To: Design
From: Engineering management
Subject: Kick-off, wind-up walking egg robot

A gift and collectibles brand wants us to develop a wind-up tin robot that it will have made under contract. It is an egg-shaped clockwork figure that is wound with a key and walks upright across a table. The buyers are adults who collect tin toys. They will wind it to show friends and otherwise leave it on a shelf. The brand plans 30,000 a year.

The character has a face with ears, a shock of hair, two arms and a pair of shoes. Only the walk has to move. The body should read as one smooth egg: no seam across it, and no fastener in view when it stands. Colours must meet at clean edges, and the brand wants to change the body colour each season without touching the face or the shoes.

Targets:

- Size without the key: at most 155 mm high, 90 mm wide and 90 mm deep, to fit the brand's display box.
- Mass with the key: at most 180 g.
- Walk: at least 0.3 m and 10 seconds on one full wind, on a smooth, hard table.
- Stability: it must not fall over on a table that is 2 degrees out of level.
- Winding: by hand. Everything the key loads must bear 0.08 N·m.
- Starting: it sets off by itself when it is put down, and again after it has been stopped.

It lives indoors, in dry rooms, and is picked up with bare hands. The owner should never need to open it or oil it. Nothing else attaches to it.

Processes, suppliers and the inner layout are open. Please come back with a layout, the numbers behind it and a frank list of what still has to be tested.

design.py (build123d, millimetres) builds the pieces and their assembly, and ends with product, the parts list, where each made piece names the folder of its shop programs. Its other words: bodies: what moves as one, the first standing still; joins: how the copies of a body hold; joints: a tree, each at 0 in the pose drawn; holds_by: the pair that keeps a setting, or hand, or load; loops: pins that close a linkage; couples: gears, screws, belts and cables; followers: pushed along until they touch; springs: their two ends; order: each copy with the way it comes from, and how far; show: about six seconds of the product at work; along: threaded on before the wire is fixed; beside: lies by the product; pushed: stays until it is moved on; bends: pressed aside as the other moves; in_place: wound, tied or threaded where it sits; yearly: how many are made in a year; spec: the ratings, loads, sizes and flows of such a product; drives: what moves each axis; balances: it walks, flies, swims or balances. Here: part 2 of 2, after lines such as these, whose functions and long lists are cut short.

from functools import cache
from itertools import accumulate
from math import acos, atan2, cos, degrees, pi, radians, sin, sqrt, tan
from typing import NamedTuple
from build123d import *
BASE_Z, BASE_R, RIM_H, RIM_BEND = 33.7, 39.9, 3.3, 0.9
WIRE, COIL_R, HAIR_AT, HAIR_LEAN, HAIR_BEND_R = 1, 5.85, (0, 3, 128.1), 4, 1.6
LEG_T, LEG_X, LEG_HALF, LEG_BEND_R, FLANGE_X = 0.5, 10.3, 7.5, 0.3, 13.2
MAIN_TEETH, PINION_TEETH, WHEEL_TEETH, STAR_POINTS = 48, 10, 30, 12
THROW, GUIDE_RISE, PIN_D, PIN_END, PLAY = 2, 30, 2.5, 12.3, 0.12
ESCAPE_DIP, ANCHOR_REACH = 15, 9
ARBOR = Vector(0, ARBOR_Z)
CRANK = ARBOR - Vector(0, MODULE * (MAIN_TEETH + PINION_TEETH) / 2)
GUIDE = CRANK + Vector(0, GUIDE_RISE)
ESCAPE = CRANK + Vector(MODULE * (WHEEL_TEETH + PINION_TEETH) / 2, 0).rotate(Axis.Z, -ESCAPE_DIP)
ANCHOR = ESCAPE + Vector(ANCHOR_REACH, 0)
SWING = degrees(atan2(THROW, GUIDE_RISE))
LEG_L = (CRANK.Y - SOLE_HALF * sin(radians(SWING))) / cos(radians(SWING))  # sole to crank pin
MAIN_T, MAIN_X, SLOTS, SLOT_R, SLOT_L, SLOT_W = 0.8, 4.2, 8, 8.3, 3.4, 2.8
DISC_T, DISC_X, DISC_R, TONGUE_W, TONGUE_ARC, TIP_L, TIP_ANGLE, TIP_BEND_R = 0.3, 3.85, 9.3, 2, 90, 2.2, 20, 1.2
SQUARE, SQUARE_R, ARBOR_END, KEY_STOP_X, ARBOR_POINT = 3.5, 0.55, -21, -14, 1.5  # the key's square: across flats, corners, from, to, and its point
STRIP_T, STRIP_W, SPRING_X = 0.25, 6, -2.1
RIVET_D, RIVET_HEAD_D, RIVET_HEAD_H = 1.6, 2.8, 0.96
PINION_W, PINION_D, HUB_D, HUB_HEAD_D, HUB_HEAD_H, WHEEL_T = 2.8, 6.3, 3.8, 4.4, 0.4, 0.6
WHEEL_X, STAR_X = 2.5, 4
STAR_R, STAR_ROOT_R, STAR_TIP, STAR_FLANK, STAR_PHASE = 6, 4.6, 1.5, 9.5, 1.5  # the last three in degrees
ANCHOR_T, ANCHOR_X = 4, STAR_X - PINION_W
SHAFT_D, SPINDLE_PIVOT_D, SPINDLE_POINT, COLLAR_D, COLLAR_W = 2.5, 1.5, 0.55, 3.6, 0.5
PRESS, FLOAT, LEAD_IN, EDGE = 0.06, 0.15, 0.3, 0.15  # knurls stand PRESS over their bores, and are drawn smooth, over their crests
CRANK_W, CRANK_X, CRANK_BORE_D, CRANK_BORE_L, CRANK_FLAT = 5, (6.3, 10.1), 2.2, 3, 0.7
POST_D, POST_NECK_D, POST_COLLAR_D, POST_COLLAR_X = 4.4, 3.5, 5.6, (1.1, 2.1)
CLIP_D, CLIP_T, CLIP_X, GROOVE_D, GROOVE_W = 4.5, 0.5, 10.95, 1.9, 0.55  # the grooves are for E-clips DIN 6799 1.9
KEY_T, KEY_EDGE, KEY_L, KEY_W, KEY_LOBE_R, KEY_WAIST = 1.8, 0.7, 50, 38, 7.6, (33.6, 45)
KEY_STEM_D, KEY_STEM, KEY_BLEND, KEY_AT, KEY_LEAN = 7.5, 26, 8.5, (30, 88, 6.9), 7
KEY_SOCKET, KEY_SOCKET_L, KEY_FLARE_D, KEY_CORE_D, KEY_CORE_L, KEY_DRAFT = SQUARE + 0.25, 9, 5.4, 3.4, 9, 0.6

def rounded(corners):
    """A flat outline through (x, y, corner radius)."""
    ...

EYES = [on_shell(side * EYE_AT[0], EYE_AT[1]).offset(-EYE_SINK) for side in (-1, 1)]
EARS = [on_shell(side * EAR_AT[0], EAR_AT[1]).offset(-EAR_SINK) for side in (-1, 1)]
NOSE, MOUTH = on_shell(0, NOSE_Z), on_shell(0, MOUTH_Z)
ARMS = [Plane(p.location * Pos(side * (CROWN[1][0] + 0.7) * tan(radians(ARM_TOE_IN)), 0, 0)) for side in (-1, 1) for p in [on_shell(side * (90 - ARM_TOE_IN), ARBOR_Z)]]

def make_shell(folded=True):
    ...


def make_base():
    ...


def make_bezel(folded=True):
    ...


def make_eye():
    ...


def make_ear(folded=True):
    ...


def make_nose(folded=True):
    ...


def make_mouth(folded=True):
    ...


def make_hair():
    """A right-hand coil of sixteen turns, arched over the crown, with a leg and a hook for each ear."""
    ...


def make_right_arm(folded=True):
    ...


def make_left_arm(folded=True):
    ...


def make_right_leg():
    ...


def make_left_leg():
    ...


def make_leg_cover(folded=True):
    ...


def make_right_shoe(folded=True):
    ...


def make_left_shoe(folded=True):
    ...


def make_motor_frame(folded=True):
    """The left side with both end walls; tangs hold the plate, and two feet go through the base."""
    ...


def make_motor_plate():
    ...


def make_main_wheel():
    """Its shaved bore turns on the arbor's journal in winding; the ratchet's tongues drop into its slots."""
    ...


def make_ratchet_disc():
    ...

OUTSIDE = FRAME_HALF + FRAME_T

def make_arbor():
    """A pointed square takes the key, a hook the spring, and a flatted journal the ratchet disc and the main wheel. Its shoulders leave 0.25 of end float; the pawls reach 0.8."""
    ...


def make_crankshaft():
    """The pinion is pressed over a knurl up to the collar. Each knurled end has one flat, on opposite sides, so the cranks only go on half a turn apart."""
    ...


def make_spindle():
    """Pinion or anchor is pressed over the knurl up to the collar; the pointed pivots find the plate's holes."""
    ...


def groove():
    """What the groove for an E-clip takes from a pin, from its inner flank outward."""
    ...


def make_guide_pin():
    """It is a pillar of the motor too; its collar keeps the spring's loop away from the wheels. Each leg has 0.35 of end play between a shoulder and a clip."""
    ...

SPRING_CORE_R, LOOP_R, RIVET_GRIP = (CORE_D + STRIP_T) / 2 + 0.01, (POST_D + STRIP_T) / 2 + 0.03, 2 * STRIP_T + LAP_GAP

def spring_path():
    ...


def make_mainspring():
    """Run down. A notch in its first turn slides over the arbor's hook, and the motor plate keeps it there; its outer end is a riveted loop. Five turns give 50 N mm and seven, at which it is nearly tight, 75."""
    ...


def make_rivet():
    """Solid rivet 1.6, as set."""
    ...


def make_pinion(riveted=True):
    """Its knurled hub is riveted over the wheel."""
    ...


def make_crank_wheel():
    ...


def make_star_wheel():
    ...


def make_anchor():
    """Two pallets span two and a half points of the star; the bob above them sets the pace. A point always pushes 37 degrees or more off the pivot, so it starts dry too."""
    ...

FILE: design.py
def crank_bore():
    """Blind, with one flat and a lead-in; its floor stops the press."""
    with BuildSketch() as section:
        Circle(CRANK_BORE_D / 2)
        with Locations((CRANK_FLAT + 0.02, 0)):
            Rectangle(SHAFT_D, SHAFT_D, align=(Align.MIN, Align.CENTER), mode=Mode.SUBTRACT)
    with BuildPart() as bore:
        extrude(section.sketch, amount=CRANK_BORE_L)
        Cone(CRANK_BORE_D / 2 + LEAD_IN, CRANK_FLAT, CRANK_BORE_D / 2 + LEAD_IN - CRANK_FLAT, align=(Align.CENTER, Align.CENTER, Align.MIN))
    return bore.part


def make_crank():
    """The leg has 0.35 of end play between its face and the clip."""
    thick = CRANK_X[1] - CRANK_X[0]
    with BuildPart() as crank:
        with BuildSketch():
            with Locations((THROW / 2, 0)):
                SlotCenterToCenter(THROW, CRANK_W)
        extrude(amount=thick)
        with Locations((THROW, 0, thick)):
            Cylinder(PIN_D / 2, PIN_END - CRANK_X[1], align=(Align.CENTER, Align.CENTER, Align.MIN))
        chamfer(crank.edges().sort_by(Axis.Z)[-1], LEAD_IN)
        with Locations((THROW, 0, CLIP_X - CRANK_X[0])):
            add(groove(), mode=Mode.SUBTRACT)
        add(crank_bore(), mode=Mode.SUBTRACT)
    return crank.part


def make_clip():
    """E-clip DIN 6799 1.9, open toward +x."""
    with BuildPart() as clip:
        with BuildSketch():
            Circle(CLIP_D / 2)
            Circle(GROOVE_D / 2, mode=Mode.SUBTRACT)
            Rectangle(CLIP_D, 0.85 * GROOVE_D, align=(Align.MIN, Align.CENTER), mode=Mode.SUBTRACT)
        extrude(amount=CLIP_T)
    return clip.part


# ---------------------------------------------------------------- key

def key_grip():
    half, (low, top) = KEY_W / 2, KEY_WAIST
    side = [(KEY_STEM_D / 2 - 0.6, KEY_STEM - 1, 0), (KEY_STEM_D / 2 + 1, low + 0.6, 3), (half, low - 0.4, KEY_LOBE_R), (half, KEY_L, KEY_LOBE_R), (8, KEY_L, 4), (4.8, top, 2)]
    return side + [(-x, y, r) for x, y, r in reversed(side)]


def key_socket():
    """A flared square for the arbor; behind it the stem is cored out."""
    mouth = Plane((0, 0, 0), x_dir=(1, 0, 0), z_dir=(0, 1, 0))
    with BuildPart() as socket:
        with BuildSketch(mouth):
            RectangleRounded(KEY_SOCKET, KEY_SOCKET, SQUARE_R)
        extrude(amount=KEY_SOCKET_L, taper=KEY_DRAFT)
        with Locations(mouth):
            Cone(KEY_FLARE_D / 2, KEY_FLARE_D / 2 - 1, 1, align=(Align.CENTER, Align.CENTER, Align.MIN))
        with BuildSketch(mouth.offset(KEY_SOCKET_L)):
            Circle(KEY_CORE_D / 2)
        extrude(amount=KEY_CORE_L, taper=2 * KEY_DRAFT)
    return socket.part


def make_key(cored=True):
    """The round stem reaches out through the keyhole, and blends into the grip with its whole section."""
    with BuildPart() as key:
        extrude(rounded(key_grip()), amount=KEY_T / 2, both=True)
        fillet([edge for edge in key.edges() if abs(edge.center().Z) > KEY_T / 4 and edge.center().Y > KEY_STEM], KEY_EDGE)
        with BuildSketch(Plane.XZ):
            Circle(KEY_STEM_D / 2)
        extrude(amount=-KEY_STEM)
        chamfer(key.edges().sort_by(Axis.Y)[0], LEAD_IN)
        with BuildSketch(Plane.XZ.offset(-KEY_STEM)):
            Circle(KEY_STEM_D / 2)
        with BuildSketch(Plane.XZ.offset(-KEY_STEM - KEY_BLEND)):
            Ellipse(KEY_STEM_D / 2, KEY_T / 3)
        loft()
        if cored:
            add(key_socket(), mode=Mode.SUBTRACT)
    return key.part


# ---------------------------------------------------------------- placing

def leg_place(side):
    return Pos(0, side * THROW, CRANK.Y) * Rot(side * SWING, 0, 0) * Pos(0, 0, -LEG_L)


def on_axis(at, x=0.0, angle=0.0, way=1):
    """A piece's z along +x or -x, on that axis of the clockwork."""
    return Plane.YZ.location * Pos(at.X, at.Y, x) * Rot(0, 0, angle) * Rot(90 - 90 * way, 0, 0)


def point(at, x=0.0):
    return [x, at.X, at.Y]


CRANK_PINS = {side: CRANK + Vector(side * THROW, 0) for side in (-1, 1)}
RIVET = on_axis(ARBOR, SPRING_X) * spring_path()[1].location

if __name__ == "__main__":
    bezel, eye, ear, cover = make_bezel(), make_eye(), make_ear(), make_leg_cover()
    pinion, spindle, crank, clip = make_pinion(), make_spindle(), make_crank(), make_clip()
    assembly = Compound(children=[
        Location() * make_shell(),  # Shell-1
        Pos(0, 0, BASE_Z) * make_base(),  # Base-1
        *[at.location * bezel for at in EYES],  # Eye bezel
        *[at.location * eye for at in EYES],  # Eye
        *[at.location * ear for at in EARS],  # Ear
        NOSE.location * make_nose(),  # Nose-1
        MOUTH.location * make_mouth(),  # Mouth-1
        Pos(HAIR_AT) * Rot(HAIR_LEAN, 0, 0) * make_hair(),  # Hair-1
        ARMS[0].location * make_right_arm(),  # Right arm-1
        ARMS[1].location * make_left_arm(),  # Left arm-1
        leg_place(-1) * make_right_leg(),  # Right leg-1
        leg_place(1) * make_left_leg(),  # Left leg-1
        leg_place(-1) * Rot(0, 0, 180) * cover,  # Leg cover-1
        leg_place(1) * cover,  # Leg cover-2
        leg_place(-1) * Pos(0, 0, LEG_T) * make_right_shoe(),  # Right shoe-1
        leg_place(1) * Pos(0, 0, LEG_T) * make_left_shoe(),  # Left shoe-1
        Location() * make_motor_frame(),  # Motor frame-1
        on_axis(Vector(), -OUTSIDE) * make_motor_plate(),  # Motor plate-1
        on_axis(GUIDE) * make_guide_pin(),  # Guide pin-1
        on_axis(ARBOR) * make_arbor(),  # Arbor-1
        on_axis(ARBOR, SPRING_X) * make_mainspring(),  # Mainspring-1
        RIVET * make_rivet(),  # Rivet-1
        on_axis(ARBOR, DISC_X) * make_ratchet_disc(),  # Ratchet disc-1
        on_axis(ARBOR, MAIN_X) * make_main_wheel(),  # Main wheel-1
        on_axis(CRANK) * make_crankshaft(),  # Crankshaft-1
        on_axis(CRANK, WHEEL_X) * pinion,  # Pinion-1
        on_axis(CRANK, WHEEL_X - WHEEL_T, -ESCAPE_DIP) * make_crank_wheel(),  # Crank wheel-1
        *[on_axis(CRANK, side * CRANK_X[0], 90 - 90 * side, side) * crank for side in (-1, 1)],  # Crank
        *[on_axis(at) * spindle for at in (ESCAPE, ANCHOR)],  # Spindle
        on_axis(ESCAPE, STAR_X, 180 / PINION_TEETH - ESCAPE_DIP, -1) * pinion,  # Pinion-2
        on_axis(ESCAPE, STAR_X, STAR_PHASE) * make_star_wheel(),  # Star wheel-1
        on_axis(ANCHOR, ANCHOR_X) * make_anchor(),  # Anchor-1
        *[on_axis(at, side * CLIP_X, -90, side) * clip for side in (-1, 1) for at in (CRANK_PINS[side], GUIDE)],  # Clip
        Pos(KEY_AT) * Rot(KEY_LEAN, 0, 180) * make_key(),  # Key-1
    ])

MAUVE, BLACK, RED, BLUE, SILVER = "#b47f99 paint", "#101010 paint", "#c0161c paint", "#5f9ccb paint", "#bcbcbc paint"
SHEET, WIRE_STEEL, BRASS = "steel DC01", "cold-heading steel C10C", "brass C260"
X, RIGHT, UP = [1, 0, 0], [-1, 0, 0], [0, 0, 1]


def piece(name, material, finish, **more):
    return {name: {"folder": name.lower().replace(" ", "_"), "material": material, "finish": finish, **more}}


def put(name, way=None, travel=20):
    return {"put": [name], "from": list(way), "travel": travel} if way else {"put": [name]}


def leg_steps(side, name, number):
    """Cover and shoe go on from the outside, and each then drops on its tabs."""
    up = leg_place(side).z_axis.direction
    return {"group": f"{name.lower()} leg", "steps": [
        put(f"{name} leg-1"), *({"put": [part], "path": [list(up * 8), [side * 30, 0, 0]]} for part in (f"Leg cover-{number}", f"{name} shoe-1"))]}


def hang_leg(side, name):
    """Up through the base at the outer edge of its opening, inward over the arbor, up with its cover into the opening, and inward on to crank pin and guide pin."""
    down, off_pins = -leg_place(side).z_axis.direction, PIN_END - LEG_X + 0.05
    return {"put": [f"@{name} leg"], "path": [[side * off_pins, 0, 0], list(down * 5.4), [side * (-ARBOR_END - PIN_END + 0.1), 0, 0], list(down * 50)]}


def clip_on(number, side):
    return {"put": [f"Clip-{number}"], "path": [[0, 0, 4], [side * 20, 0, 0]]}


product = {
    "name": "Wind-up tin egg robot",
    "yearly": 30000,
    "balances": True,
    "pieces": {
        **piece("Shell", SHEET, MAUVE, set=True), **piece("Base", SHEET, MAUVE),
        **piece("Eye bezel", SHEET, BLACK, set=True), **piece("Eye", SHEET, BLUE), **piece("Ear", SHEET, "nickel", set=True),
        **piece("Nose", SHEET, BLACK, set=True), **piece("Mouth", SHEET, BLACK, set=True), **piece("Hair", "spring steel", "nickel", flexible=True),
        **piece("Right arm", SHEET, SILVER, set=True), **piece("Left arm", SHEET, SILVER, set=True),
        **piece("Right leg", SHEET, "zinc steel"), **piece("Left leg", SHEET, "zinc steel"), **piece("Leg cover", SHEET, MAUVE, set=True),
        **piece("Right shoe", SHEET, RED, set=True), **piece("Left shoe", SHEET, RED, set=True),
        **piece("Motor frame", SHEET, "zinc steel", set=True), **piece("Motor plate", SHEET, "zinc steel"),
        **piece("Guide pin", WIRE_STEEL, "steel"), **piece("Arbor", WIRE_STEEL, "zinc steel"),
        **piece("Crankshaft", WIRE_STEEL, "steel"), **piece("Spindle", WIRE_STEEL, "steel"),
        **piece("Mainspring", "spring steel", "blackened steel", flexible=True), **piece("Ratchet disc", "spring steel", "blackened steel", flexible=True),
        **piece("Main wheel", SHEET, "zinc steel"), **piece("Crank wheel", SHEET, "zinc steel"), **piece("Star wheel", SHEET, "zinc steel"),
        **piece("Pinion", BRASS, "brass", set=True), **piece("Anchor", "sintered steel", "steel"), **piece("Crank", "zinc", "zinc"),
        **piece("Key", "zinc", "nickel"), "Clip": {"bought": f"DIN6799 {GROOVE_D}"}, "Rivet": {"bought": f"RIVET {RIVET_D}x{RIVET_GRIP}"}},
    "bodies": {
        "body": ["Shell-1", "Base-1", "Motor frame-1"],
        "main wheel": ["Main wheel-1"],
        "arbor": ["Arbor-1", "Ratchet disc-1"],
        "crankshaft": ["Crankshaft-1", "Pinion-1", "Crank wheel-1", "Crank-1", "Crank-2", "Clip-1", "Clip-3"],
        "escape wheel": ["Spindle-1", "Pinion-2", "Star wheel-1"],
        "anchor": ["Spindle-2", "Anchor-1"],
        "right leg": ["Right leg-1", "Leg cover-1", "Right shoe-1"],
        "left leg": ["Left leg-1", "Leg cover-2", "Left shoe-1"]},
    # Only the pinions are staked; the other stakes are tabs that are folded over
    "joins": [
        *[[name, "Shell-1", "stake"] for name in ("Eye bezel-1", "Eye bezel-2", "Ear-1", "Ear-2", "Nose-1", "Mouth-1", "Right arm-1", "Left arm-1")],
        ["Shell-1", "Base-1", "stake"],
        ["Leg cover-1", "Right leg-1", "stake"], ["Right shoe-1", "Right leg-1", "stake"], ["Leg cover-2", "Left leg-1", "stake"], ["Left shoe-1", "Left leg-1", "stake"],
        ["Motor frame-1", "Motor plate-1", "stake"], ["Motor frame-1", "Base-1", "stake"],
        ["Pinion-1", "Crank wheel-1", "stake"], ["Pinion-2", "Star wheel-1", "stake"],
        ["Crankshaft-1", "Pinion-1", "press"], ["Spindle-1", "Pinion-2", "press"], ["Spindle-2", "Anchor-1", "press"],
        ["Crankshaft-1", "Crank-1", "press"], ["Crankshaft-1", "Crank-2", "press"]],
    "joints": [
        {"name": "run", "type": "hinge", "on": "body", "moves": "main wheel", "at": point(ARBOR, MAIN_X), "axis": X},
        {"name": "wind", "type": "hinge", "on": "main wheel", "moves": "arbor", "at": point(ARBOR, MAIN_X), "axis": X, "holds_by": ["Ratchet disc-1", "Main wheel-1"]},
        {"name": "crank", "type": "hinge", "on": "body", "moves": "crankshaft", "at": point(CRANK), "axis": X},
        {"name": "escape", "type": "hinge", "on": "body", "moves": "escape wheel", "at": point(ESCAPE), "axis": X},
        {"name": "anchor", "type": "hinge", "on": "body", "moves": "anchor", "at": point(ANCHOR), "axis": X, "range": [-12, 10]},
        {"name": "right hip", "type": "hinge", "on": "crankshaft", "moves": "right leg", "at": point(CRANK_PINS[-1], -LEG_X), "axis": X},
        {"name": "left hip", "type": "hinge", "on": "crankshaft", "moves": "left leg", "at": point(CRANK_PINS[1], LEG_X), "axis": X}],
    # The mainspring is the only supply: it turns the arbor, and this the main wheel through the ratchet. Rated at five turns, peak at seven; walking takes 0.01 to 0.02.
    "drives": [{"joint": "run", "by": ["Mainspring-1", "Main wheel-1"], "rated": 0.05, "peak": 0.075, "speed": 130}],
    "loops": [{"between": [name, "body"], "type": "slot", "at": point(GUIDE, side * (LEG_X + LEG_T / 2)), "axis": X, "along": list(leg_place(side).z_axis.direction)}
              for side, name in ((-1, "right leg"), (1, "left leg"))],
    "couples": [
        {"follows": "crank", "drive": "run", "ratio": -MAIN_TEETH / PINION_TEETH, "between": ["Pinion-1", "Main wheel-1"]},
        {"follows": "escape", "drive": "crank", "ratio": -WHEEL_TEETH / PINION_TEETH, "between": ["Pinion-2", "Crank wheel-1"]}],
    "followers": [{"joint": "anchor", "between": ["Anchor-1", "Star wheel-1"], "pushed": True}],
    "bends": [["Ratchet disc-1", "Main wheel-1"]],
    "springs": [{"copy": "Mainspring-1", "from": ["body", point(GUIDE + Vector(POST_D / 2, 0), SPRING_X)], "to": ["arbor", point(ARBOR + Vector(0, SPRING_CORE_R), SPRING_X)]}],
    "beside": ["Key-1"],
    "order": [
        {"group": "arbor", "steps": [put("Arbor-1"), put("Ratchet disc-1", X), put("Main wheel-1", X)]},
        {"group": "crankshaft", "steps": [put("Crank wheel-1"), put("Pinion-1", X), put("Crankshaft-1", RIGHT)]},
        {"group": "escape wheel", "steps": [put("Star wheel-1"), put("Pinion-2", RIGHT), put("Spindle-1", X)]},
        {"group": "anchor", "steps": [put("Anchor-1"), put("Spindle-2", X)]},
        {"group": "spring", "steps": [put("Mainspring-1"), put("Rivet-1", RIVET.z_axis.direction, 5)]},
        # The frame lies in a nest, whose bushes hold the shafts upright by their long ends; the plate then takes arbor, guide pin, crankshaft, spindles and tangs one after the other.
        {"group": "motor", "steps": [
            put("Motor frame-1"), put("@arbor", RIGHT, 30), put("@escape wheel", RIGHT, 30), put("@anchor", RIGHT, 30), put("@crankshaft", RIGHT, 30),
            put("Guide pin-1", RIGHT, 30), put("@spring", RIGHT, 30), put("Motor plate-1", RIGHT), put("Crank-1", RIGHT), put("Crank-2", X)]},
        leg_steps(-1, "Right", 1), leg_steps(1, "Left", 2),
        {"group": "head", "steps": [
            put("Shell-1"),
            *[put(f"{name}-{k + 1}", plane.z_dir, 8) for name, planes in (("Eye", EYES), ("Eye bezel", EYES), ("Ear", EARS)) for k, plane in enumerate(planes)],
            put("Nose-1", NOSE.z_dir), put("Mouth-1", MOUTH.z_dir), put("Right arm-1", ARMS[0].z_dir), put("Left arm-1", ARMS[1].z_dir),
            {"put": ["Hair-1"], "in_place": "opened"}]},  # its legs are sprung apart and hooked into the ears
        put("Base-1"), put("@motor", UP), hang_leg(-1, "right"), hang_leg(1, "left"),
        clip_on(1, -1), clip_on(2, -1), clip_on(3, 1), clip_on(4, 1),
        put("@head", UP, 70), put("Key-1", UP)],
    "show": [{"move": {"wind": 360}, "seconds": 1.2}, {"move": {"run": -360}, "seconds": 4.8, "steady": True}],
    "spec": {"size": [None, None, 140], "grams": 128, "loads": [{"joint": "wind", "newton_metres": 0.08}]},
}
